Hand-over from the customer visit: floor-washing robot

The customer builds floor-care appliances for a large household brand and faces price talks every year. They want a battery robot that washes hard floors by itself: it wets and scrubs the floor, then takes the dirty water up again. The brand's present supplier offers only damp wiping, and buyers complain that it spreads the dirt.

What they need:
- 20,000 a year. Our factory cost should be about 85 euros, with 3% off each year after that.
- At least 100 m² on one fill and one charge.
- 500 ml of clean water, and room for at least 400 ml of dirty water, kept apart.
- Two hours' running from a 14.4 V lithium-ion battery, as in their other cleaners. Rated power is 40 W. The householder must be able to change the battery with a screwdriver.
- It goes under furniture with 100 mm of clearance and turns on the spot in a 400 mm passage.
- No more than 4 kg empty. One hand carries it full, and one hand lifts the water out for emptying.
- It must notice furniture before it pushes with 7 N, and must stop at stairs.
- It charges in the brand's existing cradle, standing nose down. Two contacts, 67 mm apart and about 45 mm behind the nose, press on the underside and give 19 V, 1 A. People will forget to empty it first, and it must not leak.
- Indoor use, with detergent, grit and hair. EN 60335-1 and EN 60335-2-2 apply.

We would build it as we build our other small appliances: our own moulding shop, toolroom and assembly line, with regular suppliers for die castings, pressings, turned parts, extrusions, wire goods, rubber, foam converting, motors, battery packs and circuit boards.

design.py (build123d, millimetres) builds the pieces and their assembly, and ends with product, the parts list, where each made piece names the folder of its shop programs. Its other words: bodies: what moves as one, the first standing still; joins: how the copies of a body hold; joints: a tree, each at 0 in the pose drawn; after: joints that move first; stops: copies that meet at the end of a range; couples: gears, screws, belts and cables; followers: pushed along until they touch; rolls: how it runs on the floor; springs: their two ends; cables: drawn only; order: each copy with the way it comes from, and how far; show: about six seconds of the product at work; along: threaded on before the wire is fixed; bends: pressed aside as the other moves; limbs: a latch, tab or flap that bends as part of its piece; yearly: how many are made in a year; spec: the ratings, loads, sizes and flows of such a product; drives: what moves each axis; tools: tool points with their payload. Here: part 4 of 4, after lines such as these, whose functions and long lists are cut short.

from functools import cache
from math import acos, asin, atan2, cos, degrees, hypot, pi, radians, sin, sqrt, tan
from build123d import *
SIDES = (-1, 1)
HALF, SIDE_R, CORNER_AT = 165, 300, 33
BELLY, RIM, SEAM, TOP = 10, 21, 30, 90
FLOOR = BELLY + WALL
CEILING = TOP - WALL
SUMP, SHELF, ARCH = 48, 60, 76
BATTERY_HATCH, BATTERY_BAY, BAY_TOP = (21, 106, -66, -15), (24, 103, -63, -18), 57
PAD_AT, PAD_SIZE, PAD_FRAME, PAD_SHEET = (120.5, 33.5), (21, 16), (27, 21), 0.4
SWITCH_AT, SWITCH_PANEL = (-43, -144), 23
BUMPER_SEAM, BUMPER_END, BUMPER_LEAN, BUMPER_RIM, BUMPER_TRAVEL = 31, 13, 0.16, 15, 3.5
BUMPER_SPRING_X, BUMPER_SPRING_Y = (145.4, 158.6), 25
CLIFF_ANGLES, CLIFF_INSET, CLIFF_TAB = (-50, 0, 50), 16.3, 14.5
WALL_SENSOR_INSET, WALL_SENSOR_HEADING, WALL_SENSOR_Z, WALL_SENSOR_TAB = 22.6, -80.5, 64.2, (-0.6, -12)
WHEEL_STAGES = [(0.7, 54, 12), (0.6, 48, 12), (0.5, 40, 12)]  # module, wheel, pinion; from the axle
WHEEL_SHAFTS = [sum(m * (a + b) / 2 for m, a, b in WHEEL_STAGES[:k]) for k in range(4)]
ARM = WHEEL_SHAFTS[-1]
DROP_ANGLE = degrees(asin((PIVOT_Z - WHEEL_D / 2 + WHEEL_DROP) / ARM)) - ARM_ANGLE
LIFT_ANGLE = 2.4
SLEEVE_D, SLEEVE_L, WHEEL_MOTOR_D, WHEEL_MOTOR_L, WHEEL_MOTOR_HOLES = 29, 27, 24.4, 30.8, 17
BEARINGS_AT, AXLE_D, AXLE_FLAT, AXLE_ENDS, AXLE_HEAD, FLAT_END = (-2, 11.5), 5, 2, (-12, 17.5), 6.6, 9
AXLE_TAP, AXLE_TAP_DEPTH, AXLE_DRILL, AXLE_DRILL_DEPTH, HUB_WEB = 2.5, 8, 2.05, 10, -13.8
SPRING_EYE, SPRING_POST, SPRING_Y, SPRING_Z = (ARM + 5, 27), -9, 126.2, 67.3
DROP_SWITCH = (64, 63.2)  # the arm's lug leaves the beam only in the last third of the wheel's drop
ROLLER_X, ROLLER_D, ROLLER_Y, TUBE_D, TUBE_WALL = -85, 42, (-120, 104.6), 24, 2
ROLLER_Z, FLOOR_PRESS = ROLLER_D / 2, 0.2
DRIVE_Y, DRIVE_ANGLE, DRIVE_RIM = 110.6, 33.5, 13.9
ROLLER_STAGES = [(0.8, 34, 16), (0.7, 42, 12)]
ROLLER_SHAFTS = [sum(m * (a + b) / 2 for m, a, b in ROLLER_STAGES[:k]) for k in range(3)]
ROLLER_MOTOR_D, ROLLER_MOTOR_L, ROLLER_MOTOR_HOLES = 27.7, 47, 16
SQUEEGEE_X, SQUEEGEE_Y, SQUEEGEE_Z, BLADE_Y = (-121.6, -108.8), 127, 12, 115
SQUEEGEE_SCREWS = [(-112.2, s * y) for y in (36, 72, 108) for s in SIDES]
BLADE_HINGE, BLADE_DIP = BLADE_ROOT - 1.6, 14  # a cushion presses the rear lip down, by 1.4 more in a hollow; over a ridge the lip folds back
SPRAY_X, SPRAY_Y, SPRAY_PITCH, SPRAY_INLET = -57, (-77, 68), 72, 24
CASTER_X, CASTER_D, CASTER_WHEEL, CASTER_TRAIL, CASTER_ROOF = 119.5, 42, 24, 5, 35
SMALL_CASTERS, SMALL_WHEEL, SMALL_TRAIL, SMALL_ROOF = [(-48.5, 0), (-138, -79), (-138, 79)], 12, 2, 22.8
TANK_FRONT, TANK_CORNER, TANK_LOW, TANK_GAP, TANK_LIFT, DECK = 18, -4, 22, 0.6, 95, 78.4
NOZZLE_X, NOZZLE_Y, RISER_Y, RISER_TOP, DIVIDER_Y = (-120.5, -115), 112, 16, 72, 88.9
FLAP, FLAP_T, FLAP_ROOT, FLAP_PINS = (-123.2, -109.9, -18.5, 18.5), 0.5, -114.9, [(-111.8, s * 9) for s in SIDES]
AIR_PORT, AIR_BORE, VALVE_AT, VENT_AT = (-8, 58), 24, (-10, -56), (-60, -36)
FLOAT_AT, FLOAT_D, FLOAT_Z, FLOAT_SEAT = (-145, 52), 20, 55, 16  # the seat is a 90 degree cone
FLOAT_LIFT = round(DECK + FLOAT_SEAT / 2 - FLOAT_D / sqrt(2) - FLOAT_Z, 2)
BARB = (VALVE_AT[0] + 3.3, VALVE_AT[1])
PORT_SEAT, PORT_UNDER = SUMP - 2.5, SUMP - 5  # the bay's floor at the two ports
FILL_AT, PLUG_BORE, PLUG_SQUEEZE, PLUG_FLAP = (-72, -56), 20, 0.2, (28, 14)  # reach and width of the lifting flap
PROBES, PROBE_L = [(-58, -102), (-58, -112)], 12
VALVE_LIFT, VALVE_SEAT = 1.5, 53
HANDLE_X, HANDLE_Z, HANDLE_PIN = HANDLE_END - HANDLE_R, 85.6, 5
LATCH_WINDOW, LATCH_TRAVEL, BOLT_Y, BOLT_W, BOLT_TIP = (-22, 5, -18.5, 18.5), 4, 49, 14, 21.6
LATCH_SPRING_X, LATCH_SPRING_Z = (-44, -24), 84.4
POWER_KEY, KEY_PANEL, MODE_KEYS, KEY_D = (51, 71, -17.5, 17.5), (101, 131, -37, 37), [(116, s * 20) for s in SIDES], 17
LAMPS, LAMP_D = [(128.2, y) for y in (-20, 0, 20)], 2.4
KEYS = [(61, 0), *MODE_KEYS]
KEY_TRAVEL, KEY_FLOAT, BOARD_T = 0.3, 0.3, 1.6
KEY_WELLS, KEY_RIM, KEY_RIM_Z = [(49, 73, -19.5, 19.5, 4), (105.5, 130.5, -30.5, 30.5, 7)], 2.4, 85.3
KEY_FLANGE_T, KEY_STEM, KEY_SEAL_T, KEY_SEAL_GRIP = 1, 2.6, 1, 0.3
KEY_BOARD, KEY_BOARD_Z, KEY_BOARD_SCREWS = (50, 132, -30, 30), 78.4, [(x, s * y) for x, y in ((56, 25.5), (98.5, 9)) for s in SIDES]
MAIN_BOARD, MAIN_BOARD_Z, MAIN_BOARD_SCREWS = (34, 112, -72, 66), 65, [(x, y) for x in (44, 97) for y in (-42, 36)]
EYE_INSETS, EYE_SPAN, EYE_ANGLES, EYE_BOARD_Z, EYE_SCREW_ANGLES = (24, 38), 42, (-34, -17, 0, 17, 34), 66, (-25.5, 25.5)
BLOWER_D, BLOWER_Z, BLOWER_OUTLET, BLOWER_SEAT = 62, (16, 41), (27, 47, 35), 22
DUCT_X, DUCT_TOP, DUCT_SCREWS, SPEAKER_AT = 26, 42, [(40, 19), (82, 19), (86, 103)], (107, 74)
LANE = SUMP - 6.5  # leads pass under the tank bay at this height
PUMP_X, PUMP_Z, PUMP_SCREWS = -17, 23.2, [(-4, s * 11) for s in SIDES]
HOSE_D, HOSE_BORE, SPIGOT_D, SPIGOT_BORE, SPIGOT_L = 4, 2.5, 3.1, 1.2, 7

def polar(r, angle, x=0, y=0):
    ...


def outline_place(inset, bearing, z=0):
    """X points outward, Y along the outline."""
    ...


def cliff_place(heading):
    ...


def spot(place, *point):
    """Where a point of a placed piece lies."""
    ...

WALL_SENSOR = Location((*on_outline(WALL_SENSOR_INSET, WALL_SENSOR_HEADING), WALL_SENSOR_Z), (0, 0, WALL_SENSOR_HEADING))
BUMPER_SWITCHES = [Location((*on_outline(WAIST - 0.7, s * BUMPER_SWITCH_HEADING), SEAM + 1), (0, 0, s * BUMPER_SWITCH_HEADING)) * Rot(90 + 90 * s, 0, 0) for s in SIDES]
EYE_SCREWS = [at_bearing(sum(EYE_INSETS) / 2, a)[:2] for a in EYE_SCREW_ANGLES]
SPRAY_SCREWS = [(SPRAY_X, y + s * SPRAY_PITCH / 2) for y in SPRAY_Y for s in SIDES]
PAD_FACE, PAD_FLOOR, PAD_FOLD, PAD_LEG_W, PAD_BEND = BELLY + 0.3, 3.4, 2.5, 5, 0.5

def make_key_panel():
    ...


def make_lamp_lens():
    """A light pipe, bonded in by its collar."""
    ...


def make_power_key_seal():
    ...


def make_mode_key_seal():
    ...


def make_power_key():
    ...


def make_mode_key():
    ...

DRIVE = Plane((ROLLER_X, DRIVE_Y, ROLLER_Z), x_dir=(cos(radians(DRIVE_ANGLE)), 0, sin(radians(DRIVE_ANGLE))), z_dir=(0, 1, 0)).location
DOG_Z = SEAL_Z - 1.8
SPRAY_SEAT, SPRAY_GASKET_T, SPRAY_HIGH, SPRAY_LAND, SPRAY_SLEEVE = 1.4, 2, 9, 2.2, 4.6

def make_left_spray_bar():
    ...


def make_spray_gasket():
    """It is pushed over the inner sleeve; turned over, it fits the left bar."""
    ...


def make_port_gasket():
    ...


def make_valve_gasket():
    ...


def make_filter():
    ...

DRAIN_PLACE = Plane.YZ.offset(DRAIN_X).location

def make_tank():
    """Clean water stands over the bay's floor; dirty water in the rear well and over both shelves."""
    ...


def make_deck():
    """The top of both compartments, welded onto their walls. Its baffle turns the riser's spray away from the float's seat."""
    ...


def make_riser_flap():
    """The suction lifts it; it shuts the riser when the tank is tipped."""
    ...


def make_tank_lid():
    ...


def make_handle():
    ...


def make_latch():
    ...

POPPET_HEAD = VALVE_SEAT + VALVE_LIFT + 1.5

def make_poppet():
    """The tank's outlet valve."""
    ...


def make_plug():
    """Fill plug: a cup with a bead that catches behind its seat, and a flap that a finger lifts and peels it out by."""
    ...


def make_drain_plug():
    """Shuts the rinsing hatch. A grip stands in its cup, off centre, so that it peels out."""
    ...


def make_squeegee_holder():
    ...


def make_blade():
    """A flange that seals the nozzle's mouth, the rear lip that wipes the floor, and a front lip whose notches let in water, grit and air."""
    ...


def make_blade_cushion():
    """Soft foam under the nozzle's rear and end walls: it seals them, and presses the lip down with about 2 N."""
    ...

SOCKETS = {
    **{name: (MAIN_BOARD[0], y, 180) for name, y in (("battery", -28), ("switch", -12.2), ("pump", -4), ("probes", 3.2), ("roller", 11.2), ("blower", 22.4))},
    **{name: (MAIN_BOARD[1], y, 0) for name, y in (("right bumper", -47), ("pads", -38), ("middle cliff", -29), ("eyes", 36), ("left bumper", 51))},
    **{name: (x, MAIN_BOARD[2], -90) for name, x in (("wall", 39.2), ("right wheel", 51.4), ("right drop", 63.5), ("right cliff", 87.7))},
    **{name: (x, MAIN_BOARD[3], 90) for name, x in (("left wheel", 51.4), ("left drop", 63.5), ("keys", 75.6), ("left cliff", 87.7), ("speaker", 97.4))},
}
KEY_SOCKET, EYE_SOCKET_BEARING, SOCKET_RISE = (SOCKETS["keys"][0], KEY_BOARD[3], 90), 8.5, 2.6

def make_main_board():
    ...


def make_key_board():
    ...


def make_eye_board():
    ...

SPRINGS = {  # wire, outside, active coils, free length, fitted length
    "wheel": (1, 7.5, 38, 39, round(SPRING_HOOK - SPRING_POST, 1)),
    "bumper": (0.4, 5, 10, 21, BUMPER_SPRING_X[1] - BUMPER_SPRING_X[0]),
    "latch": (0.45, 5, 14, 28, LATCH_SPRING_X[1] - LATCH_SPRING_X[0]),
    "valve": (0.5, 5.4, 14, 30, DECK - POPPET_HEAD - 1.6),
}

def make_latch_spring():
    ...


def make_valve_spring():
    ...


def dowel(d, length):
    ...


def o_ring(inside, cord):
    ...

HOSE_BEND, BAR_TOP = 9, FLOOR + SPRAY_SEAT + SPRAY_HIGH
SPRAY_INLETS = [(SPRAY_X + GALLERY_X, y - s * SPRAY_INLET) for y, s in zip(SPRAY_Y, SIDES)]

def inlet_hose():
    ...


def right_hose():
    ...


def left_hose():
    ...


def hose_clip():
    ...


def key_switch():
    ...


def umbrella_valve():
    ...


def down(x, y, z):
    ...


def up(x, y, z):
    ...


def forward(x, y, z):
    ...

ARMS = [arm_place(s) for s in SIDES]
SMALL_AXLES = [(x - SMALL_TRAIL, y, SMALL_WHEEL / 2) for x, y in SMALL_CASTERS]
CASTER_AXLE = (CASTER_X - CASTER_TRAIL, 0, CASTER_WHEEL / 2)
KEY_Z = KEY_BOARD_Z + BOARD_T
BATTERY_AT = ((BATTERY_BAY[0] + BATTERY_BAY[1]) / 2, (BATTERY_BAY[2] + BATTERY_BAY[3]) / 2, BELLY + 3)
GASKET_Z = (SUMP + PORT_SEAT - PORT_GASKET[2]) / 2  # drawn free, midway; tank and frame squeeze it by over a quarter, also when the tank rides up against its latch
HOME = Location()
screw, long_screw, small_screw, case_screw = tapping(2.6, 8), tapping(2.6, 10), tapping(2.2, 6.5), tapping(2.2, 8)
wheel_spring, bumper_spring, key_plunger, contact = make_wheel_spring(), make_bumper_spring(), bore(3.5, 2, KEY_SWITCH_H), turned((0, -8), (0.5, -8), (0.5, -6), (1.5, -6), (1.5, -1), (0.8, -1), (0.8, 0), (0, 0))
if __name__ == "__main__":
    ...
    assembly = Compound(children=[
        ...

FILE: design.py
        down(SPRAY_X, SPRAY_Y[1], FLOOR) * make_left_spray_bar(),  # Left spray bar-1
        *[place * make_spray_gasket() for place in (down(SPRAY_X, SPRAY_Y[0], FLOOR + SPRAY_SEAT - SPRAY_GASKET_T), up(SPRAY_X, SPRAY_Y[1], FLOOR + SPRAY_SEAT))],  # Spray gasket
        *[up(*at, BELLY + 0.9) * screw for at in SPRAY_SCREWS],  # Spray screw
        HOME * inlet_hose(),  # Inlet hose-1
        HOME * right_hose(),  # Right hose-1
        HOME * left_hose(),  # Left hose-1
        *[down(*at, z) * hose_clip() for at, z in ((BARB, PORT_UNDER - 4.5), *[(at, BAR_TOP + 1.5) for at in SPRAY_INLETS])],  # Hose clip
        *[down(*at, SHELF) * contact for at in PROBES],  # Probe contact

        down(0, 0, MAIN_BOARD_Z) * make_main_board(),  # Main board-1
        *[down(*at, MAIN_BOARD_Z + BOARD_T) * screw for at in MAIN_BOARD_SCREWS],  # Main board screw
        down(0, 0, KEY_BOARD_Z) * make_key_board(),  # Key board-1
        down(0, 0, EYE_BOARD_Z + BOARD_T) * Rot(180, 0, 0) * make_eye_board(),  # Eye board-1
        *[up(*at, z) * small_screw for spots, z in ((KEY_BOARD_SCREWS, KEY_BOARD_Z), (EYE_SCREWS, EYE_BOARD_Z)) for at in spots],  # Small board screw
        *[down(*at, KEY_Z) * key_switch() for at in KEYS],  # Key switch
        *[down(*at, KEY_Z) * key_plunger for at in KEYS],  # Key plunger
        down(*KEYS[0], 0) * make_power_key(),  # Power key-1
        *[down(*at, 0) * make_mode_key() for at in MODE_KEYS],  # Mode key
        down(0, 0, TOP - 1) * make_key_panel(),  # Key panel-1
        *[down(*at, 0) * make_lamp_lens() for at in LAMPS],  # Lamp lens
        down(0, 0, KEY_RIM_Z - KEY_SEAL_T) * make_power_key_seal(),  # Power key seal-1
        down(0, 0, KEY_RIM_Z - KEY_SEAL_T) * make_mode_key_seal(),  # Mode key seal-1

        HOME * make_tank(),  # Tank-1
        HOME * make_deck(),  # Tank deck-1
        HOME * make_tank_lid(),  # Tank lid-1
        HOME * make_handle(),  # Handle-1
        HOME * make_latch(),  # Latch-1
        forward(LATCH_SPRING_X[0], 0, LATCH_SPRING_Z) * make_latch_spring(),  # Latch spring-1
        down(*VALVE_AT, 0) * make_poppet(),  # Poppet-1
        down(*VALVE_AT, POPPET_HEAD - 0.75) * o_ring(5, 1.5),  # Poppet ring-1
        down(*VALVE_AT, POPPET_HEAD + 1.6) * make_valve_spring(),  # Valve spring-1
        down(*VENT_AT, DECK) * umbrella_valve(),  # Vent valve-1
        down(*FLOAT_AT, FLOAT_Z) * Solid.make_sphere(FLOAT_D / 2),  # Float-1
        down(0, 0, RISER_TOP) * make_riser_flap(),  # Riser flap-1
        down(*FILL_AT, SUMP) * make_plug(),  # Plug-1
        DRAIN_PLACE * make_drain_plug(),  # Drain plug-1
        down(*AIR_PORT, SUMP + 3) * make_filter(),  # Filter-1
        down(*AIR_PORT, GASKET_Z) * make_port_gasket(),  # Port gasket-1
        down(*VALVE_AT, GASKET_Z) * make_valve_gasket(),  # Valve gasket-1
        *[down(*at, SHELF) * dowel(2, PROBE_L) for at in PROBES],  # Probe
        HOME * make_blade(),  # Blade-1
        down(0, 0, SQUEEGEE_Z - 0.6) * make_blade_cushion(),  # Blade cushion-1
        HOME * make_squeegee_holder(),  # Squeegee holder-1
        *[up(*at, SQUEEGEE_Z - 2.7) * case_screw for at in SQUEEGEE_SCREWS],  # Squeegee screw
    ])


# ---------------------------------------------------------------- product
def made(name, material, finish, **more):
    return {name: {"folder": name.lower().replace(" ", "_"), "material": material, "finish": finish, **more}}


def bought(names, what, **more):
    return {name: {"bought": what, **more} for name in names.split(", ")}


def copies(name, *numbers):
    return [f"{name}-{n}" for n in numbers]


def put(names, way, travel, **more):
    return {"put": names.split(", ") if isinstance(names, str) else names, "from": list(way), "travel": travel, **more}


def first(name):
    return {"put": [name]}


def tapped(d, pitch, holes):
    return [{"male": False, "d": d, "pitch": pitch, "from": [0, s * holes / 2, 0], "to": [0, s * holes / 2, -4]} for s in SIDES]


BLACK, WHITE, SMOKE, IVORY = "#131517 plastic", "#f2f2f0 plastic", "#2e2b28 plastic", "#ece8dc plastic"
STAINLESS = {"material": "stainless steel 304", "finish": "stainless steel"}
SEALED = {"material": "stainless steel 420", "finish": "stainless steel"}
PIECES = {
    **made("Chassis", "ABS V0", BLACK), **made("Frame", "ABS", WHITE), **made("Top cover", "ABS", WHITE),
    **made("Battery hatch", "ABS", BLACK), **made("Pump hatch", "ABS", BLACK), **made("Right wheel cover", "ABS", BLACK), **made("Left wheel cover", "ABS", BLACK),
    **made("Pad holder", "ABS", BLACK), **made("Charging pad", "brass C260", "nickel", set=True), **made("Battery pad", "foam", "dark grey foam"),
    **made("Bumper", "ABS", "#e6e7ec plastic"), **made("Bumper lip", "ABS", "#dcdee4 plastic"), **made("Window", "acrylic", "#08080a plastic"),
    **made("Wall lens", "acrylic", "#55523f plastic"), **made("Buffer strip", "rubber EPDM", "#22262a rubber"),
    **made("Right gear case", "PA6-GF30", BLACK), **made("Right gear lid", "PA6-GF30", BLACK), **made("Left gear case", "PA6-GF30", BLACK), **made("Left gear lid", "PA6-GF30", BLACK),
    **made("Wheel pinion", "PA6", IVORY), **made("First idler", "acetal (POM)", WHITE), **made("Second idler", "PA6", IVORY), **made("Wheel gear", "acetal (POM)", WHITE),
    **made("Axle", "stainless steel 303", "stainless steel", threads=[{"male": False, "d": AXLE_TAP, "pitch": 0.45, "from": [0, 0, AXLE_ENDS[0]], "to": [0, 0, AXLE_ENDS[0] + AXLE_TAP_DEPTH]}]),
    **made("Hub", "PA6", BLACK), **made("Tyre", "TPE", "#17181a rubber"),
    **made("Drive case", "PA6-GF30", BLACK), **made("Drive lid", "PA6-GF30", BLACK),
    **made("Roller pinion", "PA6", IVORY), **made("Roller idler", "acetal (POM)", WHITE), **made("Roller gear", "PA6", IVORY), **made("Dog", "acetal (POM)", WHITE),
    **made("Roller tube", "aluminium 6061-T6", "aluminium"), **made("Drive plug", "ABS", WHITE), **made("Idle plug", "ABS", WHITE), **made("Roller cap", "acetal (POM)", BLACK),
    **made("Caster fork", "acetal (POM)", BLACK), **made("Caster wheel", "PA6", "#1d1e26 plastic"), **made("Small fork", "acetal (POM)", BLACK), **made("Small wheel", "PA6", BLACK),
    **made("Caster stem", "stainless steel 304", "stainless steel"),
    **made("Blower mount", "silicone", "grey rubber"), **made("Duct", "ABS", BLACK), **made("Right spray bar", "ABS", WHITE), **made("Left spray bar", "ABS", WHITE), **made("Roof pad", "foam", "dark grey foam"),
    **{k: v for name in ("Blower", "Port", "Valve", "Spray", "Drive", "Duct", "Outlet") for k, v in made(f"{name} gasket", "foam", "dark grey foam").items()},  # soft closed-cell EPDM, self-adhesive
    **made("Main board", "FR4", "green"), **made("Key board", "FR4", "green"), **made("Eye board", "FR4", "green"),
    **made("Power key", "ABS", "#d8cfba plastic"), **made("Mode key", "ABS", "#dededa plastic"), **made("Key panel", "PC", "#c9c8c2 plastic"), **made("Lamp lens", "PC", "#77787a plastic"),
    **made("Power key seal", "rubber EPDM", "black rubber"), **made("Mode key seal", "rubber EPDM", "black rubber"),
    **made("Tank", "PC", SMOKE), **made("Tank deck", "PC", SMOKE), **made("Tank lid", "PC-ABS", WHITE), **made("Handle", "PC-ABS", "#bdaeb4 plastic"),
    **made("Latch", "acetal (POM)", "#d862b4 plastic"), **made("Poppet", "acetal (POM)", WHITE), **made("Plug", "silicone", "grey rubber"), **made("Filter", "foam", "black foam"),
    **made("Drain plug", "silicone", "#2e2b28 rubber"), **made("Riser flap", "silicone", "grey rubber"),
    **made("Blade", "silicone", "#b4c2c2 rubber"), **made("Blade cushion", "foam", "dark grey foam"), **made("Squeegee holder", "ABS", "#9da2a2 plastic"),
    **{k: v for name in SPRINGS for k, v in made(f"{name.capitalize()} spring", "stainless steel 304", "stainless steel").items()},
    **bought("Hatch screw, Bay screw, Cover screw, Drive foot screw, Duct screw, Spray screw, Blower screw, Main board screw", "TAPPING 2.6x8", **STAINLESS),
    **bought("Tower screw", "TAPPING 2.6x10", **STAINLESS), **bought("Blower washer", "wide washer DIN 9021, 3.2 x 9 x 0.8", **STAINLESS),
    **bought("Wall sensor screw, Sensor screw, Pump screw, Small board screw", "TAPPING 2.2x6.5", **STAINLESS),
    **bought("Lip screw, Gear lid screw, Drive lid screw, Squeegee screw", "TAPPING 2.2x8", **STAINLESS),
    **bought("Wheel motor screw", "ISO7045 M3x6"), **bought("Roller motor screw", "ISO7045 M2.5x6"), **bought("Axle screw", "ISO7045 M2.5x8", **STAINLESS),
    **bought("Idler pin, Small pin", "ISO2338 2x14", **STAINLESS), **bought("Roller idler pin", "ISO2338 3x16", **STAINLESS), **bought("Roller stub", "ISO2338 4x20", **STAINLESS),
    **bought("Caster pin", "ISO2338 3x30", **STAINLESS), **bought("Probe", "ISO2338 2x12", **STAINLESS),
    **bought("Axle bearing inner, Axle bearing outer", "BEARING 685", **SEALED), **bought("Stub bearing inner, Stub bearing outer", "BEARING 684", **SEALED),
    **bought("Poppet ring", "ORING 5x1.5", material="silicone"), **bought("Main switch", "SWITCH rocker", finish="#34383b plastic"),
    **bought("Shaft seal", "shaft seal 7 x 11 x 2", material="rubber NBR", finish="black rubber", grams=0.3),
    **bought("Vent valve", "umbrella valve 10 mm", material="silicone", finish="red rubber", grams=0.1),
    **bought("Float", "solid polypropylene ball 20 mm", material="PP", finish=WHITE, grams=3.8),
    **bought("Inlet hose, Right hose, Left hose", "silicone hose 2.5 x 4, cut to length", material="silicone", finish="#e4e6e2 rubber", tube=HOSE_D),
    **bought("Hose clip", "spring band hose clip 4 mm", grams=0.2, **STAINLESS),
    **bought("Pile", "microfibre pile sleeve 24 x 42 x 224", material="fabric", finish="#b4c6f4 fabric", grams=42),
    **bought("Battery", "lithium-ion battery 14.4 V 4000 mAh, four cells with protection and thermistor", finish="#2a62b8 plastic", grams=300),
    **bought("Battery contact", "three-pole spring terminal block 10 A, 1.5 mm stroke", finish="black plastic", grams=1.5),
    **bought("Wheel motor", "brushed motor 370, 12 V 4500 rpm 2.5 mN m, with Hall encoder", finish="zinc steel", grams=38, threads=tapped(3, 0.5, WHEEL_MOTOR_HOLES)),
    **bought("Wheel armature", "brushed motor 370, 12 V 4500 rpm 2.5 mN m, with Hall encoder", finish="copper", grams=18),
    **bought("Roller motor", "brushed motor 395, 14.4 V 8200 rpm 12 mN m, with cooling fan and thermal cut-out", finish="zinc steel", grams=68, threads=tapped(2.5, 0.45, ROLLER_MOTOR_HOLES)),
    **bought("Roller armature", "brushed motor 395, 14.4 V 8200 rpm 12 mN m, with cooling fan and thermal cut-out", finish="copper", grams=32),
    **bought("Blower", "brushless motor 14.4 V 20 W 28000 rpm with blower, 3500 Pa", finish="#3c4044 plastic", grams=130),
    **bought("Impeller", "brushless motor 14.4 V 20 W 28000 rpm with blower, 3500 Pa", finish=IVORY, grams=30),
    **bought("Pump", "twin peristaltic pump with gear motor 12 V 3 W, 600 rpm", finish="#c8ccd0 plastic", grams=42),
    **bought("Pump rotor", "twin peristaltic pump with gear motor 12 V 3 W, 600 rpm", finish=WHITE, grams=3),
    **bought("Speaker", "waterproof speaker 23 mm 8 ohm 1 W", finish="zinc steel", grams=6),
    **bought("Cliff sensor", "infrared cliff sensor 3.3 V", finish="#3a3d42 plastic", grams=3),
    **bought("Wall sensor", "infrared wall sensor 3.3 V", finish="#3a3d42 plastic", grams=3),
    **bought("Bumper switch", "slotted optical switch 3.3 V, 10 mm gap", finish="black plastic", grams=1.5),
    **bought("Drop switch", "slotted optical switch 3.3 V, 5 mm gap, 8.5 mm deep", finish="black plastic", grams=1),
    **bought("Probe contact", "spring contact pin 3 x 9.2, 2 mm stroke", finish="gold", grams=0.3),
    **bought("Key switch, Key plunger", "tactile switch 6 x 6 x 4.3", finish="black plastic", grams=0.1),
}

X, Y, Z, BACK, RIGHT, BELOW = [1, 0, 0], [0, 1, 0], [0, 0, 1], [-1, 0, 0], [0, -1, 0], [0, 0, -1]
HANDS = [("right", 1, -1), ("left", 2, 1)]
SMALL_NAMES = ["middle caster", "right rear caster", "left rear caster"]
KEY_NAMES = [("power key", "Power key-1"), ("right key", "Mode key-1"), ("left key", "Mode key-2")]
HOSES, HOSE_CLIPS = ["Inlet hose-1", "Right hose-1", "Left hose-1"], copies("Hose clip", 1, 2, 3)
BODIES = {
    "body": ["Chassis-1"],
    "bumper": ["Bumper-1", "Bumper lip-1", "Window-1", "Wall lens-1", "Buffer strip-1", *copies("Lip screw", *range(1, 7))],
    "roller": ["Axle-3", "Axle screw-3", "Roller gear-1", "Dog-1", "Roller tube-1", "Drive plug-1", "Idle plug-1", "Pile-1", "Roller stub-1", "Stub bearing inner-1", *copies("Axle bearing inner", 5, 6)],
    "roller idler": ["Roller idler-1"],
    "roller motor": ["Roller armature-1", "Roller pinion-1"],
    "fan": ["Impeller-1"],
    "pump": ["Pump rotor-1"],
    "caster": ["Caster fork-1", "Caster pin-1"],
    "caster wheel": ["Caster wheel-1"],
    "tank": ["Tank-1", "Tank deck-1", "Tank lid-1", "Latch spring-1", "Valve spring-1", "Vent valve-1", "Filter-1", "Port gasket-1", "Valve gasket-1", "Blade-1", "Blade cushion-1", "Squeegee holder-1",
             "Plug-1", "Drain plug-1", "Riser flap-1", *copies("Probe", 1, 2), *copies("Caster stem", 3, 4), *copies("Squeegee screw", *range(1, 7))],
    "handle": ["Handle-1"],
    "latch": ["Latch-1"],
    "valve": ["Poppet-1", "Poppet ring-1"],
    "float": ["Float-1"],
}


def joint(name, kind, on, at, axis, **more):
    return {"name": name, "type": kind, "on": on, "moves": name, "at": list(at), "axis": axis, **more}


def mesh(follows, drive, stage, pinion, wheel):
    return {"follows": follows, "drive": drive, "ratio": -stage[1] / stage[2], "between": [pinion, wheel]}


JOINTS = [
    joint("bumper", "slide", "body", (HALF - 10, 0, SEAM), BACK, range=[0, BUMPER_TRAVEL]),  # once off its rest it also swings and floats sideways in its windows
    joint("roller", "hinge", "body", spot(DRIVE, 0, 0, 5), Y),
    joint("roller idler", "hinge", "body", spot(DRIVE, ROLLER_SHAFTS[1], 0, 8), Y),
    joint("roller motor", "hinge", "body", spot(DRIVE, ROLLER_SHAFTS[2], 0, 0), Y),
    joint("fan", "hinge", "body", (*AIR_PORT, BLOWER_Z[0] + 4), Z),
    joint("pump", "hinge", "body", (PUMP_X, 0, PUMP_Z), Y),
    joint("caster", "hinge", "body", (CASTER_X, 0, CASTER_ROOF - 4), Z),
    joint("caster wheel", "hinge", "caster", CASTER_AXLE, Y),
    joint("tank", "slide", "body", (HANDLE_X, 0, SHELF), Z, range=[0, TANK_LIFT], comes_out=True, holds_by="hand", after={"latch": LATCH_TRAVEL}),
    joint("handle", "hinge", "tank", (HANDLE_X, 0, HANDLE_Z), Y, range=[0, 90], holds_by="hand"),
    joint("latch", "slide", "tank", (LATCH_WINDOW[0], 0, LATCH_SPRING_Z), BACK, range=[0, LATCH_TRAVEL]),
    joint("valve", "slide", "tank", (*VALVE_AT, VALVE_SEAT), Z, range=[-VALVE_LIFT, 0]),
    joint("float", "slide", "tank", (*FLOAT_AT, FLOAT_Z), Z, range=[0, FLOAT_LIFT], holds_by="load"),
]
STOPS = [
    *[{"joint": "bumper", "at": at, "between": ["Bumper lip-1", "Chassis-1"]} for at in (0, BUMPER_TRAVEL)],
    {"joint": "tank", "at": 0, "between": ["Tank-1", "Frame-1"]},
    {"joint": "handle", "at": 0, "between": ["Handle-1", "Tank deck-1"]},
    {"joint": "handle", "at": 90, "between": ["Handle-1", "Tank lid-1"]},
    *[{"joint": "latch", "at": at, "between": ["Latch-1", "Tank deck-1"]} for at in (0, LATCH_TRAVEL)],
    {"joint": "float", "at": 0, "between": ["Float-1", "Tank-1"]},
    {"joint": "float", "at": FLOAT_LIFT, "between": ["Float-1", "Tank deck-1"]},
    {"joint": "valve", "at": -VALVE_LIFT, "between": ["Poppet ring-1", "Tank-1"]},
]
COUPLES = [mesh("roller idler", "roller", ROLLER_STAGES[0], "Roller idler-1", "Roller gear-1"), mesh("roller motor", "roller idler", ROLLER_STAGES[1], "Roller pinion-1", "Roller idler-1")]
DRIVES = [
    {"joint": "roller", "by": ["Roller motor-1", "Roller armature-1"], "rated": 0.06, "peak": 0.2, "speed": 6590},
    {"joint": "fan", "by": ["Blower-1", "Impeller-1"], "rated": 0.006, "peak": 0.012, "speed": 168000},  # its top speed, with the inlet sealed
    {"joint": "pump", "by": ["Pump-1", "Pump rotor-1"], "rated": 0.025, "peak": 0.08, "speed": 3600},
]
SPRING_ENDS = [
    {"copy": "Latch spring-1", "from": ["tank", [LATCH_SPRING_X[0], 0, LATCH_SPRING_Z]], "to": ["latch", [LATCH_SPRING_X[1], 0, LATCH_SPRING_Z]]},
    {"copy": "Valve spring-1", "from": ["valve", [*VALVE_AT, POPPET_HEAD + 1.6]], "to": ["tank", [*VALVE_AT, DECK]]},
]

JOINS = [
    ["Main switch-1", "Chassis-1", "snap"], ["Battery contact-1", "Chassis-1", "snap"], ["Battery pad-1", "Battery-1", "glue"], ["Speaker-1", "Duct-1", "glue"], ["Key panel-1", "Top cover-1", "glue"],
    ["Window-1", "Bumper-1", "weld"], ["Wall lens-1", "Window-1", "glue"], ["Buffer strip-1", "Bumper-1", "glue"],
    # In the gearboxes a press only locates: lids and shoulders shut in every pin, bearing, seal and gear, and flats carry the torque
    ["Roller pinion-1", "Roller armature-1", "press"], ["Roller gear-1", "Axle-3", "press"], ["Roller idler pin-1", "Drive case-1", "press"], ["Shaft seal-1", "Drive case-1", "press"],
    ["Axle bearing outer-5", "Drive case-1", "press"], ["Drive gasket-1", "Drive case-1", "glue"], ["Roof pad-1", "Chassis-1", "glue"],
    ["Drive plug-1", "Roller tube-1", "glue"], ["Idle plug-1", "Roller tube-1", "glue"], ["Pile-1", "Roller tube-1", "glue"], ["Roller stub-1", "Idle plug-1", "glue"],
    ["Stub bearing inner-1", "Roller stub-1", "press"], ["Stub bearing outer-1", "Roller cap-1", "snap"], ["Roller cap-1", "Chassis-1", "snap"],
    ["Caster pin-1", "Caster fork-1", "snap"], *[[stem, "Chassis-1", "press"] for stem in copies("Caster stem", 1, 2)], *[[stem, "Tank-1", "glue"] for stem in copies("Caster stem", 3, 4)],
    ["Tank deck-1", "Tank-1", "weld"], ["Tank lid-1", "Tank deck-1", "weld"], ["Vent valve-1", "Tank deck-1", "snap"], ["Filter-1", "Tank-1", "press"], ["Poppet ring-1", "Poppet-1", "press"],
    ["Plug-1", "Tank-1", "snap"], ["Drain plug-1", "Tank-1", "snap"], ["Riser flap-1", "Tank deck-1", "press"],
    *[[seal, "Top cover-1", "glue"] for seal in ("Power key seal-1", "Mode key seal-1", *copies("Lamp lens", 1, 2, 3))],
    *[[name, "Pump-1", "press"] for name in HOSES], *[[clip, name, "clamp"] for clip, name in zip(HOSE_CLIPS, HOSES)],
    *[[name, spigot, "press"] for name, spigot in zip(HOSES, ("Frame-1", "Right spray bar-1", "Left spray bar-1"))],
    ["Duct gasket-1", "Duct-1", "glue"], ["Outlet gasket-1", "Blower-1", "glue"], ["Blower gasket-1", "Blower-1", "glue"], ["Port gasket-1", "Tank-1", "glue"], ["Valve gasket-1", "Tank-1", "glue"], ["Blade cushion-1", "Tank-1", "glue"],
    # Thread-locker on the screws that turn or shake in metal
    *[[f"Axle screw-{n}", f"Axle-{n}", "glue"] for n in (1, 2, 3)], *[[screw, "Roller motor-1", "glue"] for screw in copies("Roller motor screw", 1, 2)],
    *[[f"Wheel motor screw-{n}", f"Wheel motor-{(n + 1) // 2}", "glue"] for n in (1, 2, 3, 4)],
]


def gearbox_steps(n, case, out):
    """Bearing and axle of a gearbox; out is the way that its lid faces."""
    inner, outer = ([f"Axle bearing inner-{k}", f"Axle bearing outer-{k}"] for k in (2 * n - 1, 2 * n))
    inward, output = [-v for v in out], f"Wheel gear-{n}" if n < 3 else "Roller gear-1"
    axle = {"group": f"axle {n}", "steps": [first(f"Axle-{n}"), put(outer, inward, 35), put(output, inward, 35)]}
    return [first(case), *([put("Shaft seal-1", out, 25)] if n == 3 else []), put(inner, out, 25)], [axle, put(f"@axle {n}", out, 40)]


MODULES = []
for hand, n, s in HANDS:
    arm, out, inward, name = ARMS[n - 1], [0, s, 0], [0, -s, 0], hand.capitalize()
    case, lid, pair = f"{name} gear case-1", f"{name} gear lid-1", (2 * n - 1, 2 * n)
    lid_screws = copies("Gear lid screw", 3 * n - 2, 3 * n - 1, 3 * n)
    BODIES |= {
        f"{hand} arm": [case, lid, f"Wheel motor-{n}", *lid_screws, *copies("Wheel motor screw", *pair), *copies("Idler pin", *pair), *copies("Axle bearing outer", *pair)],
        f"{hand} wheel": [f"Tyre-{n}", f"Hub-{n}", f"Axle-{n}", f"Axle screw-{n}", f"Wheel gear-{n}", *copies("Axle bearing inner", *pair)],
        f"{hand} second idler": [f"Second idler-{n}"],
        f"{hand} first idler": [f"First idler-{n}"],
        f"{hand} motor": [f"Wheel armature-{n}", f"Wheel pinion-{n}"],
    }
    train = [f"{hand} {part}" for part in ("wheel", "second idler", "first idler", "motor")]
    gears = [f"{piece}-{n}" for piece in ("Wheel gear", "Second idler", "First idler", "Wheel pinion")]
    JOINTS.append(joint(f"{hand} arm", "hinge", "body", spot(arm, ARM, 0, -SLEEVE_L / 2), Y, range=[-round(DROP_ANGLE, 1), LIFT_ANGLE], lifted=True))
    JOINTS += [joint(part, "hinge", f"{hand} arm", spot(arm, x, 0, 5), Y) for part, x in zip(train, WHEEL_SHAFTS)]
    STOPS += [{"joint": f"{hand} arm", "at": -round(DROP_ANGLE, 1), "between": [lid, "Chassis-1"]}, {"joint": f"{hand} arm", "at": LIFT_ANGLE, "between": [case, "Chassis-1"]}]
    COUPLES += [mesh(train[k + 1], train[k], WHEEL_STAGES[k], gears[k + 1], gears[k]) for k in range(3)]
    DRIVES.append({"joint": f"{hand} wheel", "by": [f"Wheel motor-{n}", f"Wheel armature-{n}"], "rated": 0.11, "peak": 0.3, "speed": 450})
    SPRING_ENDS += [
        {"copy": f"Wheel spring-{n}", "from": ["body", [SPRING_POST, s * SPRING_Y, SPRING_Z]], "to": [f"{hand} arm", [SPRING_POST + SPRINGS["wheel"][4], s * SPRING_Y, SPRING_Z]]},
        {"copy": f"Bumper spring-{n}", "from": ["body", [BUMPER_SPRING_X[0], s * BUMPER_SPRING_Y, SEAM]], "to": ["bumper", [BUMPER_SPRING_X[1], s * BUMPER_SPRING_Y, SEAM]]},
    ]
    JOINS += [
        [f"Spray gasket-{n}", f"{name} spray bar-1", "glue"], [f"Tyre-{n}", f"Hub-{n}", "overmould"],
        [f"Wheel pinion-{n}", f"Wheel armature-{n}", "press"], [f"Wheel gear-{n}", f"Axle-{n}", "press"], *[[pin, case, "press"] for pin in copies("Idler pin", *pair)],
        [f"Axle bearing outer-{pair[0]}", case, "press"],
        [f"Charging pad-{n}", f"Pad holder-{n}", "stake"], [f"Pad holder-{n}", "Chassis-1", "glue"],
        [f"Probe contact-{n}", "Frame-1", "glue"], [f"Probe-{n}", "Tank-1", "glue"],
    ]
    opening, axle = gearbox_steps(n, case, out)
    MODULES += [
        {"group": f"{hand} module", "steps": [
            *opening, put([f"Wheel motor-{n}", f"Wheel armature-{n}"], inward, 45), put(copies("Wheel motor screw", *pair), out, 20), put(f"Wheel pinion-{n}", out, 15),
            put(copies("Idler pin", *pair), out, 20), *axle, put(f"First idler-{n}", out, 20), put(f"Second idler-{n}", out, 20), put(lid, out, 20), put(lid_screws, out, 25),
            {"group": f"{hand} wheel", "steps": [first(f"Hub-{n}"), put(f"Tyre-{n}", out, 25)]}, put(f"@{hand} wheel", inward, 50), put(f"Axle screw-{n}", inward, 40)]},
        put(f"@{hand} module", BELOW, 80), put(f"{name} wheel cover-1", BELOW, 45), put(copies("Hatch screw", 3 + 2 * n, 4 + 2 * n), BELOW, 20),
        put(f"Drop switch-{n}", Z, 30), put(f"Sensor screw-{5 + n}", Z, 30), put(f"Wheel spring-{n}", Z, 30),
        {"group": f"{hand} spray", "steps": [first(f"{name} spray bar-1"), put(f"Spray gasket-{n}", BELOW, 10)]}, put(f"@{hand} spray", Z, 80), put(copies("Spray screw", *pair), BELOW, 20),
        {"group": f"{hand} pad", "steps": [first(f"Pad holder-{n}"), put(f"Charging pad-{n}", BELOW, 15)]}, put(f"@{hand} pad", BELOW, 20),
    ]

for n, (name, at, axle_at) in enumerate(zip(SMALL_NAMES, SMALL_CASTERS, SMALL_AXLES), 1):
    BODIES |= {name: [f"Small fork-{n}", f"Small pin-{n}"], f"{name} wheel": [f"Small wheel-{n}"]}
    JOINTS += [joint(name, "hinge", "body" if n == 1 else "tank", (*at, SMALL_ROOF - 4), Z), joint(f"{name} wheel", "hinge", name, axle_at, Y)]
    JOINS.append([f"Small pin-{n}", f"Small fork-{n}", "snap"])

for n, ((name, cap), at) in enumerate(zip(KEY_NAMES, KEYS), 1):
    BODIES[name] = [cap, f"Key plunger-{n}"]
    JOINTS.append(joint(name, "slide", "body", (*at, CEILING), BELOW, range=[-KEY_FLOAT, KEY_TRAVEL], holds_by=[f"Key plunger-{n}", f"Key switch-{n}"]))  # below 0 only the cap floats
    STOPS += [{"joint": name, "at": -KEY_FLOAT, "between": [cap, "Top cover-1"]}, {"joint": name, "at": KEY_TRAVEL, "between": [f"Key plunger-{n}", f"Key switch-{n}"]}]
    JOINS += [[f"Key switch-{n}", "Key board-1", "solder"], [cap, f"Key plunger-{n}", "rests"]]


def caster_steps(name, fork, wheel, pin, stem):
    """A punch drives the stem home through the empty fork; then the wheel is snapped in."""
    return [{"group": name, "steps": [first(fork), put(stem, BELOW, 45)]}, put(f"@{name}", BELOW, 50),
            {"group": f"{name} wheel", "steps": [first(wheel), put(pin, Y, 45)]}, put(f"@{name} wheel", BELOW, 35)]


SMALL_STEPS = [caster_steps(name, f"Small fork-{n}", f"Small wheel-{n}", f"Small pin-{n}", f"Caster stem-{n + 1}") for n, name in enumerate(SMALL_NAMES, 1)]
opening, axle = gearbox_steps(3, "Drive case-1", Y)
BODY_STEPS = [
    first("Chassis-1"),
    put("Main switch-1", BELOW, 35), put("Battery contact-1", BELOW, 60),
    *caster_steps("caster", "Caster fork-1", "Caster wheel-1", "Caster pin-1", "Caster stem-1"), *SMALL_STEPS[0],
    *MODULES,
    put(copies("Blower mount", 1, 2, 3), Z, 70), put("Blower-1, Impeller-1", Z, 80), put(copies("Blower mount", 4, 5, 6), Z, 70), put(copies("Blower washer", 1, 2, 3), Z, 70),
    put(copies("Blower screw", 1, 2, 3), Z, 70), put("Blower gasket-1", Z, 50), put("Outlet gasket-1", X, 20),
    {"group": "duct", "steps": [first("Duct-1"), put("Duct gasket-1", BELOW, 10)]}, put("@duct", Z, 80), put(copies("Duct screw", 1, 2, 3), Z, 70), put("Speaker-1", Z, 50),
    {"group": "roller drive", "steps": [
        *opening, put("Roller motor-1, Roller armature-1", RIGHT, 25), put(copies("Roller motor screw", 1, 2), Y, 20), put("Roller pinion-1", Y, 20), put("Roller idler pin-1", Y, 25),
        put("Roller idler-1", Y, 25), *axle, put("Drive lid-1", Y, 20), put(copies("Drive lid screw", 1, 2, 3), Y, 25), put("Drive gasket-1", RIGHT, 20)]},
    {"put": ["@roller drive"], "path": [[0, 0, 12], [0, 3.5, 0], [0, 0, 6], [0, 7, 0], [0, 0, 80]]}, put(copies("Drive foot screw", 1, 2), Z, 70),
    {"put": ["Dog-1"], "path": [[0, -14, 0], [0, 0, -40]]}, {"put": ["Axle screw-3"], "path": [[0, -12, 0], [0, 0, -30]]}, put("Roof pad-1", Z, 50),
    {"group": "pump", "steps": [first("Pump hatch-1"), put("Pump-1, Pump rotor-1", Z, 25), put(copies("Pump screw", 1, 2), Z, 25)]}, put("@pump", BELOW, 45), put(copies("Hatch screw", 3, 4), BELOW, 20),
    *[{"put": [name], "in_place": "threaded"} for name in HOSES], *[{"put": [clip], "along": name} for clip, name in zip(HOSE_CLIPS, HOSES)],
    put("Wall sensor-1", Z, 40), put("Wall sensor screw-1", Z, 40),
    put(copies("Cliff sensor", 1, 2, 3) + copies("Bumper switch", 1, 2), Z, 70), put(copies("Sensor screw", 1, 2, 3, 4, 5), Z, 70),
    put("Main board-1", Z, 30), put(copies("Main board screw", 1, 2, 3, 4), Z, 30),
    {"group": "top", "steps": [
        first("Top cover-1"), put("Key panel-1", Z, 10), put(copies("Lamp lens", 1, 2, 3), BELOW, 30), put([cap for _, cap in KEY_NAMES], BELOW, 30), put("Power key seal-1, Mode key seal-1", BELOW, 30),
        {"group": "keys", "steps": [first("Key board-1"), *[put(f"Key switch-{n}, Key plunger-{n}", Z, 10) for n in (1, 2, 3)]]}, put("@keys", BELOW, 30),
        put("Eye board-1", BELOW, 20), put(copies("Small board screw", *range(1, 7)), BELOW, 25),
        {"group": "frame", "steps": [first("Frame-1"), put(copies("Probe contact", 1, 2), BELOW, 25)]}, put("@frame", BELOW, 60), put(copies("Cover screw", 1, 2), BELOW, 55)]},
    put("@top", Z, 70), put(copies("Tower screw", 1, 2, 3, 4), BELOW, 75), put(copies("Bay screw", 1, 2), Z, 45),
    put("Bumper lip-1", BELOW, 75), put(copies("Bumper spring", 1, 2), Z, 70),
    {"group": "bumper", "steps": [
        first("Bumper-1"), {"group": "window", "steps": [first("Window-1"), put("Wall lens-1", RIGHT, 15)]}, put("@window", X, 160), put("Buffer strip-1", X, 160)]},
    put("@bumper", Z, 70), put(copies("Lip screw", *range(1, 7)), BELOW, 75),
    {"group": "roller", "steps": [
        first("Roller tube-1"), put("Pile-1", Y, 230), put("Drive plug-1", Y, 25), put("Idle plug-1", RIGHT, 25), put("Roller stub-1", RIGHT, 25),
        {"group": "cap", "steps": [first("Roller cap-1"), put("Stub bearing inner-1, Stub bearing outer-1", Y, 15)]}, put("@cap", RIGHT, 20)]},
    {"put": ["@roller"], "turn": {"at": [ROLLER_X, DRIVE_Y + DOG_Z - 1, ROLLER_Z], "axis": X, "angle": 10}, "path": [[0, -13.8, -2.4], [0, 0, -60]]},
    {"group": "battery", "steps": [first("Battery-1"), put("Battery pad-1", Z, 10)]}, put("@battery", BELOW, 60),
    {"put": ["Battery hatch-1"], "turn": {"at": [BATTERY_AT[0], BATTERY_HATCH[2], BELLY], "axis": X, "angle": -20}, "path": [[0, 2.4, -0.6], [0, 0, -20]]}, put(copies("Hatch screw", 1, 2), BELOW, 20),
]
ORDER = [
    first("Tank-1"), put(copies("Probe", 1, 2), BELOW, 70), {"group": "valve", "steps": [first("Poppet-1"), put("Poppet ring-1", BELOW, 15)]}, put("@valve", Z, 45), put("Valve spring-1", Z, 40),
    put("Float-1", Z, 50), {"group": "deck", "steps": [first("Tank deck-1"), put("Vent valve-1", BELOW, 20), put("Riser flap-1", BELOW, 20)]}, put("@deck", Z, 30),
    {"group": "latch", "steps": [first("Latch-1"), put("Latch spring-1", BACK, 25)]}, put("@latch", Z, 15), put("Handle-1", Z, 15),
    put("Tank lid-1", Z, 15), put("Filter-1", BELOW, 60), put("Port gasket-1, Valve gasket-1", BELOW, 50), put("Plug-1", BELOW, 65), put("Drain plug-1", BACK, 20), *SMALL_STEPS[1], *SMALL_STEPS[2],
    put("Blade cushion-1", BELOW, 20), put("Blade-1", BELOW, 20), put("Squeegee holder-1", BELOW, 20), put(copies("Squeegee screw", *range(1, 7)), BELOW, 20),
    {"group": "robot", "steps": BODY_STEPS}, put("@robot", BELOW, 100, aside={"Latch-1": [-LATCH_TRAVEL, 0, 0]}),
]


def cable(d, finish, *corners, end="body"):
    """A run through corners, each rounded to three diameters; its last point lies on the body named."""
    points = [Vector(corner) for corner in corners]
    ways = [(b - a).normalized() for a, b in zip(points, points[1:])]
    marks = [(points[0], ways[0])]
    for point, before, after in zip(points[1:], ways, ways[1:]):
        run = 3.15 * d * tan(radians(before.get_angle(after)) / 2)
        marks += [(point - before * run, before), (point + after * run, after)]
    marks.append((points[-1], ways[-1]))
    marks = [mark for mark, following in zip(marks, marks[1:]) if (following[0] - mark[0]).length > 0.6] + marks[-1:]
    bodies = ["body"] * (len(marks) - 1) + [end]
    return {"d": d, "finish": finish, "through": [[body, [round(v, 2) for v in at], [round(v, 3) for v in way]] for body, (at, way) in zip(bodies, marks)]}


def plugged(name, out, *, side=0, down_to=None):
    """The first corners of a lead: its plug in the socket, a corner that far out of the mouth and, if it turns down, one below."""
    x, y, heading = SOCKETS[name]
    mouth, z = polar(side, heading + 90, x, y), MAIN_BOARD_Z + BOARD_T + SOCKET_RISE
    deep = 9 if name in ("battery", "switch") else 3  # the 10 A sockets are longer
    return [(*polar(-deep, heading, *mouth), z), *[(*polar(out, heading, *mouth), level) for level in (z, down_to) if level]]


RED, DARK, GREY = "red plastic", "black plastic", "grey plastic"
PAIR, RIBBON = ((1, RED), (-1, DARK)), ((1.1, RED), (0, DARK), (-1.1, GREY))
SILL = 58  # leads pass the wall's notches at this height
EYE_MOUTH = outline_place(EYE_INSETS[1], -EYE_SOCKET_BEARING, EYE_BOARD_Z - SOCKET_RISE)
ROLLER_TABS = [spot(DRIVE, ROLLER_SHAFTS[2], s * 10, -ROLLER_MOTOR_L - 2.6) for s in SIDES]

SWITCH_Y, PUMP_Y, PROBES_Y, ROLLER_LEAD_Y = (SOCKETS[name][1] for name in ("switch", "pump", "probes", "roller"))

# Rails
#   BAT  14.4 V (12 to 16.8), 2.7 A at full work and 6.6 A with every drive at its peak, from the protected pack through the 10 A contact block,
#        1 mm2 leads, a 10 A socket and the 8 A fuse F1. The pack's thermistor goes to the charger.
#   VM   BAT behind the main switch (10 A socket), which is the stop: it cuts every drive. The power key and the drop switches stop them too.
#   3V3  1.1 A peak from VM, 2 A step-down converter U2: controller and radio U1, gyroscope U3, speaker, sensors, key board and eye board.
#   PAD  19 V, 1 A from the cradle through the two pads to the charger U9, which needs neither the controller nor a charge in the pack.
# Drivers and inputs; each is reached by the cable from the socket of its name
#   Wheel motors: H-bridges U4 and U5, pulsed down to 12 V and limited to 0.44 A, which spares the gears of a blocked wheel; their Hall encoders come back in the same six-core cable. They brake by shorting.
#   Roller motor: H-bridge U8 and a 3 A socket; 0.8 A at its rated torque, limited to 2.4 A, with a shunt that shows a jam.
#   Blower: VM and a 3 A socket, 1.4 A and 2.7 at its peak, with speed input and output. Pump: Q2, 0.25 A in short bursts. Speaker: Q3.
#   Cliff, wall and eye sensors, the water probes and the charger's state: multiplexers U6 and U7. Bumper switches, drop switches and keys: controller inputs.
CABLES = [
    *[cable(d, colour, *plugged("battery", 5.2, side=3.96 * k, down_to=BAY_TOP + 4)) for k, d, colour in ((-1, 2.1, RED), (0, 2.1, DARK), (1, 1.6, GREY))],
    *[cable(2.1, RED, *plugged("switch", 7, side=1.4 * s, down_to=LANE), (12 + 1.4 * s, SWITCH_Y - 1.4 * s, LANE), (12 + 1.4 * s, -80 - 1.4 * s, LANE), (-44 + 1.4 * s, -80 - 1.4 * s, LANE),
            (-44 + 1.4 * s, -124, LANE), (SWITCH_AT[0] + 3.5 * s, -135, 38.5), (SWITCH_AT[0] + 3.5 * s, SWITCH_AT[1] + 2.4, 38.5)) for s in SIDES],
    *[cable(1.2, colour, *plugged("pump", 7, side=s, down_to=LANE - 2.6), (4 - 0.4 * s, PUMP_Y - s, LANE - 2.6), (PUMP_X - s, 16 - s, LANE - 2.6), (PUMP_X - s, 16 - s, PUMP_Z + 9)) for s, colour in PAIR],
    *[cable(1, GREY, *plugged("probes", 7, side=s, down_to=LANE + 2.5), (-42 + s, PROBES_Y - s, LANE + 2.5), (-42 + s, y, LANE + 2.5), (x, y, SHELF - 7)) for (x, y), s in zip(PROBES, SIDES)],
    cable(1.4, RED, *plugged("roller", 7, side=-1.25, down_to=LANE + 2.2), (-41, ROLLER_LEAD_Y + 1.25, LANE + 2.2), (-41, ROLLER_TABS[1][1], LANE + 2.2), ROLLER_TABS[1]),
    cable(1.4, DARK, *plugged("roller", 7, side=1.25, down_to=LANE + 2.2), (-63, ROLLER_LEAD_Y - 1.25, LANE + 2.2), (-63, ROLLER_TABS[0][1], LANE), ROLLER_TABS[0]),
    *[cable(1.3, colour, *plugged("blower", 7.4, side=k + 2, down_to=32), (4 - 0.4 * k, 20.4 - k, 32), (-3 - 1.4 * k, AIR_PORT[1] - BLOWER_D / 2 + 0.5, 32))
      for k, colour in ((2.1, RED), (0.7, DARK), (-0.7, GREY), (-2.1, GREY))],
    cable(1.3, RED, *plugged("pads", 4.6, side=-1, down_to=30), (PAD_AT[0] - 9.2, -PAD_AT[1], 24), (PAD_AT[0] - 9.2, -PAD_AT[1], PAD_FACE + PAD_FLOOR + PAD_SHEET)),
    cable(1.3, DARK, *plugged("pads", 4.6, side=1, down_to=50), (PAD_AT[0] - 9.2, PAD_AT[1], 50), (PAD_AT[0] - 9.2, PAD_AT[1], PAD_FACE + PAD_FLOOR + PAD_SHEET)),
    cable(2, GREY, *plugged("middle cliff", 4), (122, -27, SILL - 1), (134, -4, SILL - 1), spot(cliff_place(0), 0, -4, SILL - 1 - SEAM), spot(cliff_place(0), 0, -4, 3)),
    cable(2, GREY, *plugged("wall", 8), (41, -100, 75), spot(WALL_SENSOR, 0, 0, 75 - WALL_SENSOR_Z), spot(WALL_SENSOR, 0, 0, 2)),
    *[cable(1, colour, *plugged("eyes", 7 + k, side=k), spot(EYE_MOUTH, k - 7, k, 0), spot(EYE_MOUTH, 3, k, 0)) for k, colour in RIBBON],
    *[cable(1, colour, *plugged("keys", 9, side=k, down_to=KEY_Z + SOCKET_RISE), (KEY_SOCKET[0] - k, KEY_SOCKET[1] - 3, KEY_Z + SOCKET_RISE)) for k, colour in RIBBON],
    *[cable(1.2, colour, *plugged("speaker", 8, side=s), (SPEAKER_AT[0] - 9 - s, SPEAKER_AT[1], DUCT_TOP + 3.2)) for s, colour in PAIR],
]
for hand, n, s in HANDS:
    cliff, motor_socket = cliff_place(CLIFF_ANGLES[s + 1]), spot(ARMS[n - 1], ARM, -s * 10, -WHEEL_MOTOR_L - 4.2)
    switch = spot(BUMPER_SWITCHES[n - 1], 1.6, 0, 0)[:2]
    CABLES += [
        cable(2.8, DARK, *plugged(f"{hand} wheel", abs(motor_socket[1] - SOCKETS[f"{hand} wheel"][1])), motor_socket, end=f"{hand} arm"),
        cable(2, GREY, *plugged(f"{hand} drop", 12), (73, s * 104, 66), (73, s * SPRING_Y, DROP_SWITCH[1]), (DROP_SWITCH[0], s * SPRING_Y, DROP_SWITCH[1])),
        cable(2, GREY, *plugged(f"{hand} cliff", 10), spot(cliff, -26, 0, SILL - SEAM), spot(cliff, 0, 0, SILL - SEAM), spot(cliff, 0, 0, 3)),
        cable(2, GREY, *plugged(f"{hand} bumper", 4), (118, s * 76, SILL), (*switch, SILL), (*switch, SEAM + 3.5)),
    ]

product = {
    "name": "Floor-washing robot",
    "yearly": 20000,
    "pieces": PIECES,
    "bodies": BODIES,
    "joins": JOINS,
    "joints": JOINTS,
    "stops": STOPS,
    "couples": COUPLES,
    "drives": DRIVES,
    "followers": [{"joint": "valve", "between": ["Poppet-1", "Frame-1"], "toward": -1}],
    "springs": SPRING_ENDS,
    "limbs": [
        {"name": "riser flap", "of": "Riser flap-1", "box": [[FLAP[0] - 1, FLAP[2] - 1, -1], [FLAP_ROOT - 0.3, FLAP[3] + 1, 2]], "at": [FLAP_ROOT - 0.3, 0, RISER_TOP + FLAP_T / 2], "axis": Y, "range": [0, 40]},
        {"name": "blade", "of": "Blade-1", "box": [[-130, -BLADE_Y - 1, -1], [BLADE_HINGE, BLADE_Y + 1, SQUEEGEE_Z + 1]], "at": [BLADE_HINGE, 0, SQUEEGEE_Z - 1.5], "axis": Y, "range": [-BLADE_DIP, 0], "after": {"tank": TANK_LIFT}},
    ],
    "bends": [["Blade cushion-1", "Blade-1"]],
    "rolls": {"along": X, "wheels": [["right wheel", "Tyre-1"], ["left wheel", "Tyre-2"], ["caster wheel", "Caster wheel-1"], *[[f"{name} wheel", f"Small wheel-{n}"] for n, name in enumerate(SMALL_NAMES, 1)]]},
    "tools": [{"on": "Tank-1", "at": [-44, -6, 65], "payload_kg": 0.5}],  # the clean water
    "cables": CABLES,
    "order": ORDER,
    "show": [
        {"move": {"power key": KEY_TRAVEL}, "seconds": 0.2},
        {"move": {"power key": 0, "roll": 260, "roller": 2160, "fan": 3600, "pump": 720}, "seconds": 2.4, "steady": True},
        {"move": {"bumper": BUMPER_TRAVEL}, "seconds": 0.2},
        {"move": {"bumper": 0, "roll": 120, "roller": 3240, "fan": 5400, "pump": 1080}, "seconds": 1.2, "steady": True},
        {"move": {"handle": 90}, "seconds": 0.5},
        {"move": {f"{hand} arm": -round(DROP_ANGLE, 1) for hand, _, _ in HANDS}, "seconds": 0.4},
        {"move": {"right arm": 0, "left arm": 0, "latch": LATCH_TRAVEL}, "seconds": 0.4},
        {"move": {"tank": TANK_LIFT}, "seconds": 1},
    ],
    "spec": {"size": [2 * HALF, 2 * HALF, TOP], "grams": 3300, "volts": 14.4, "watts": 40, "run_hours": 2},  # 40 W is the rating; two hours are run at 28 W on average
}
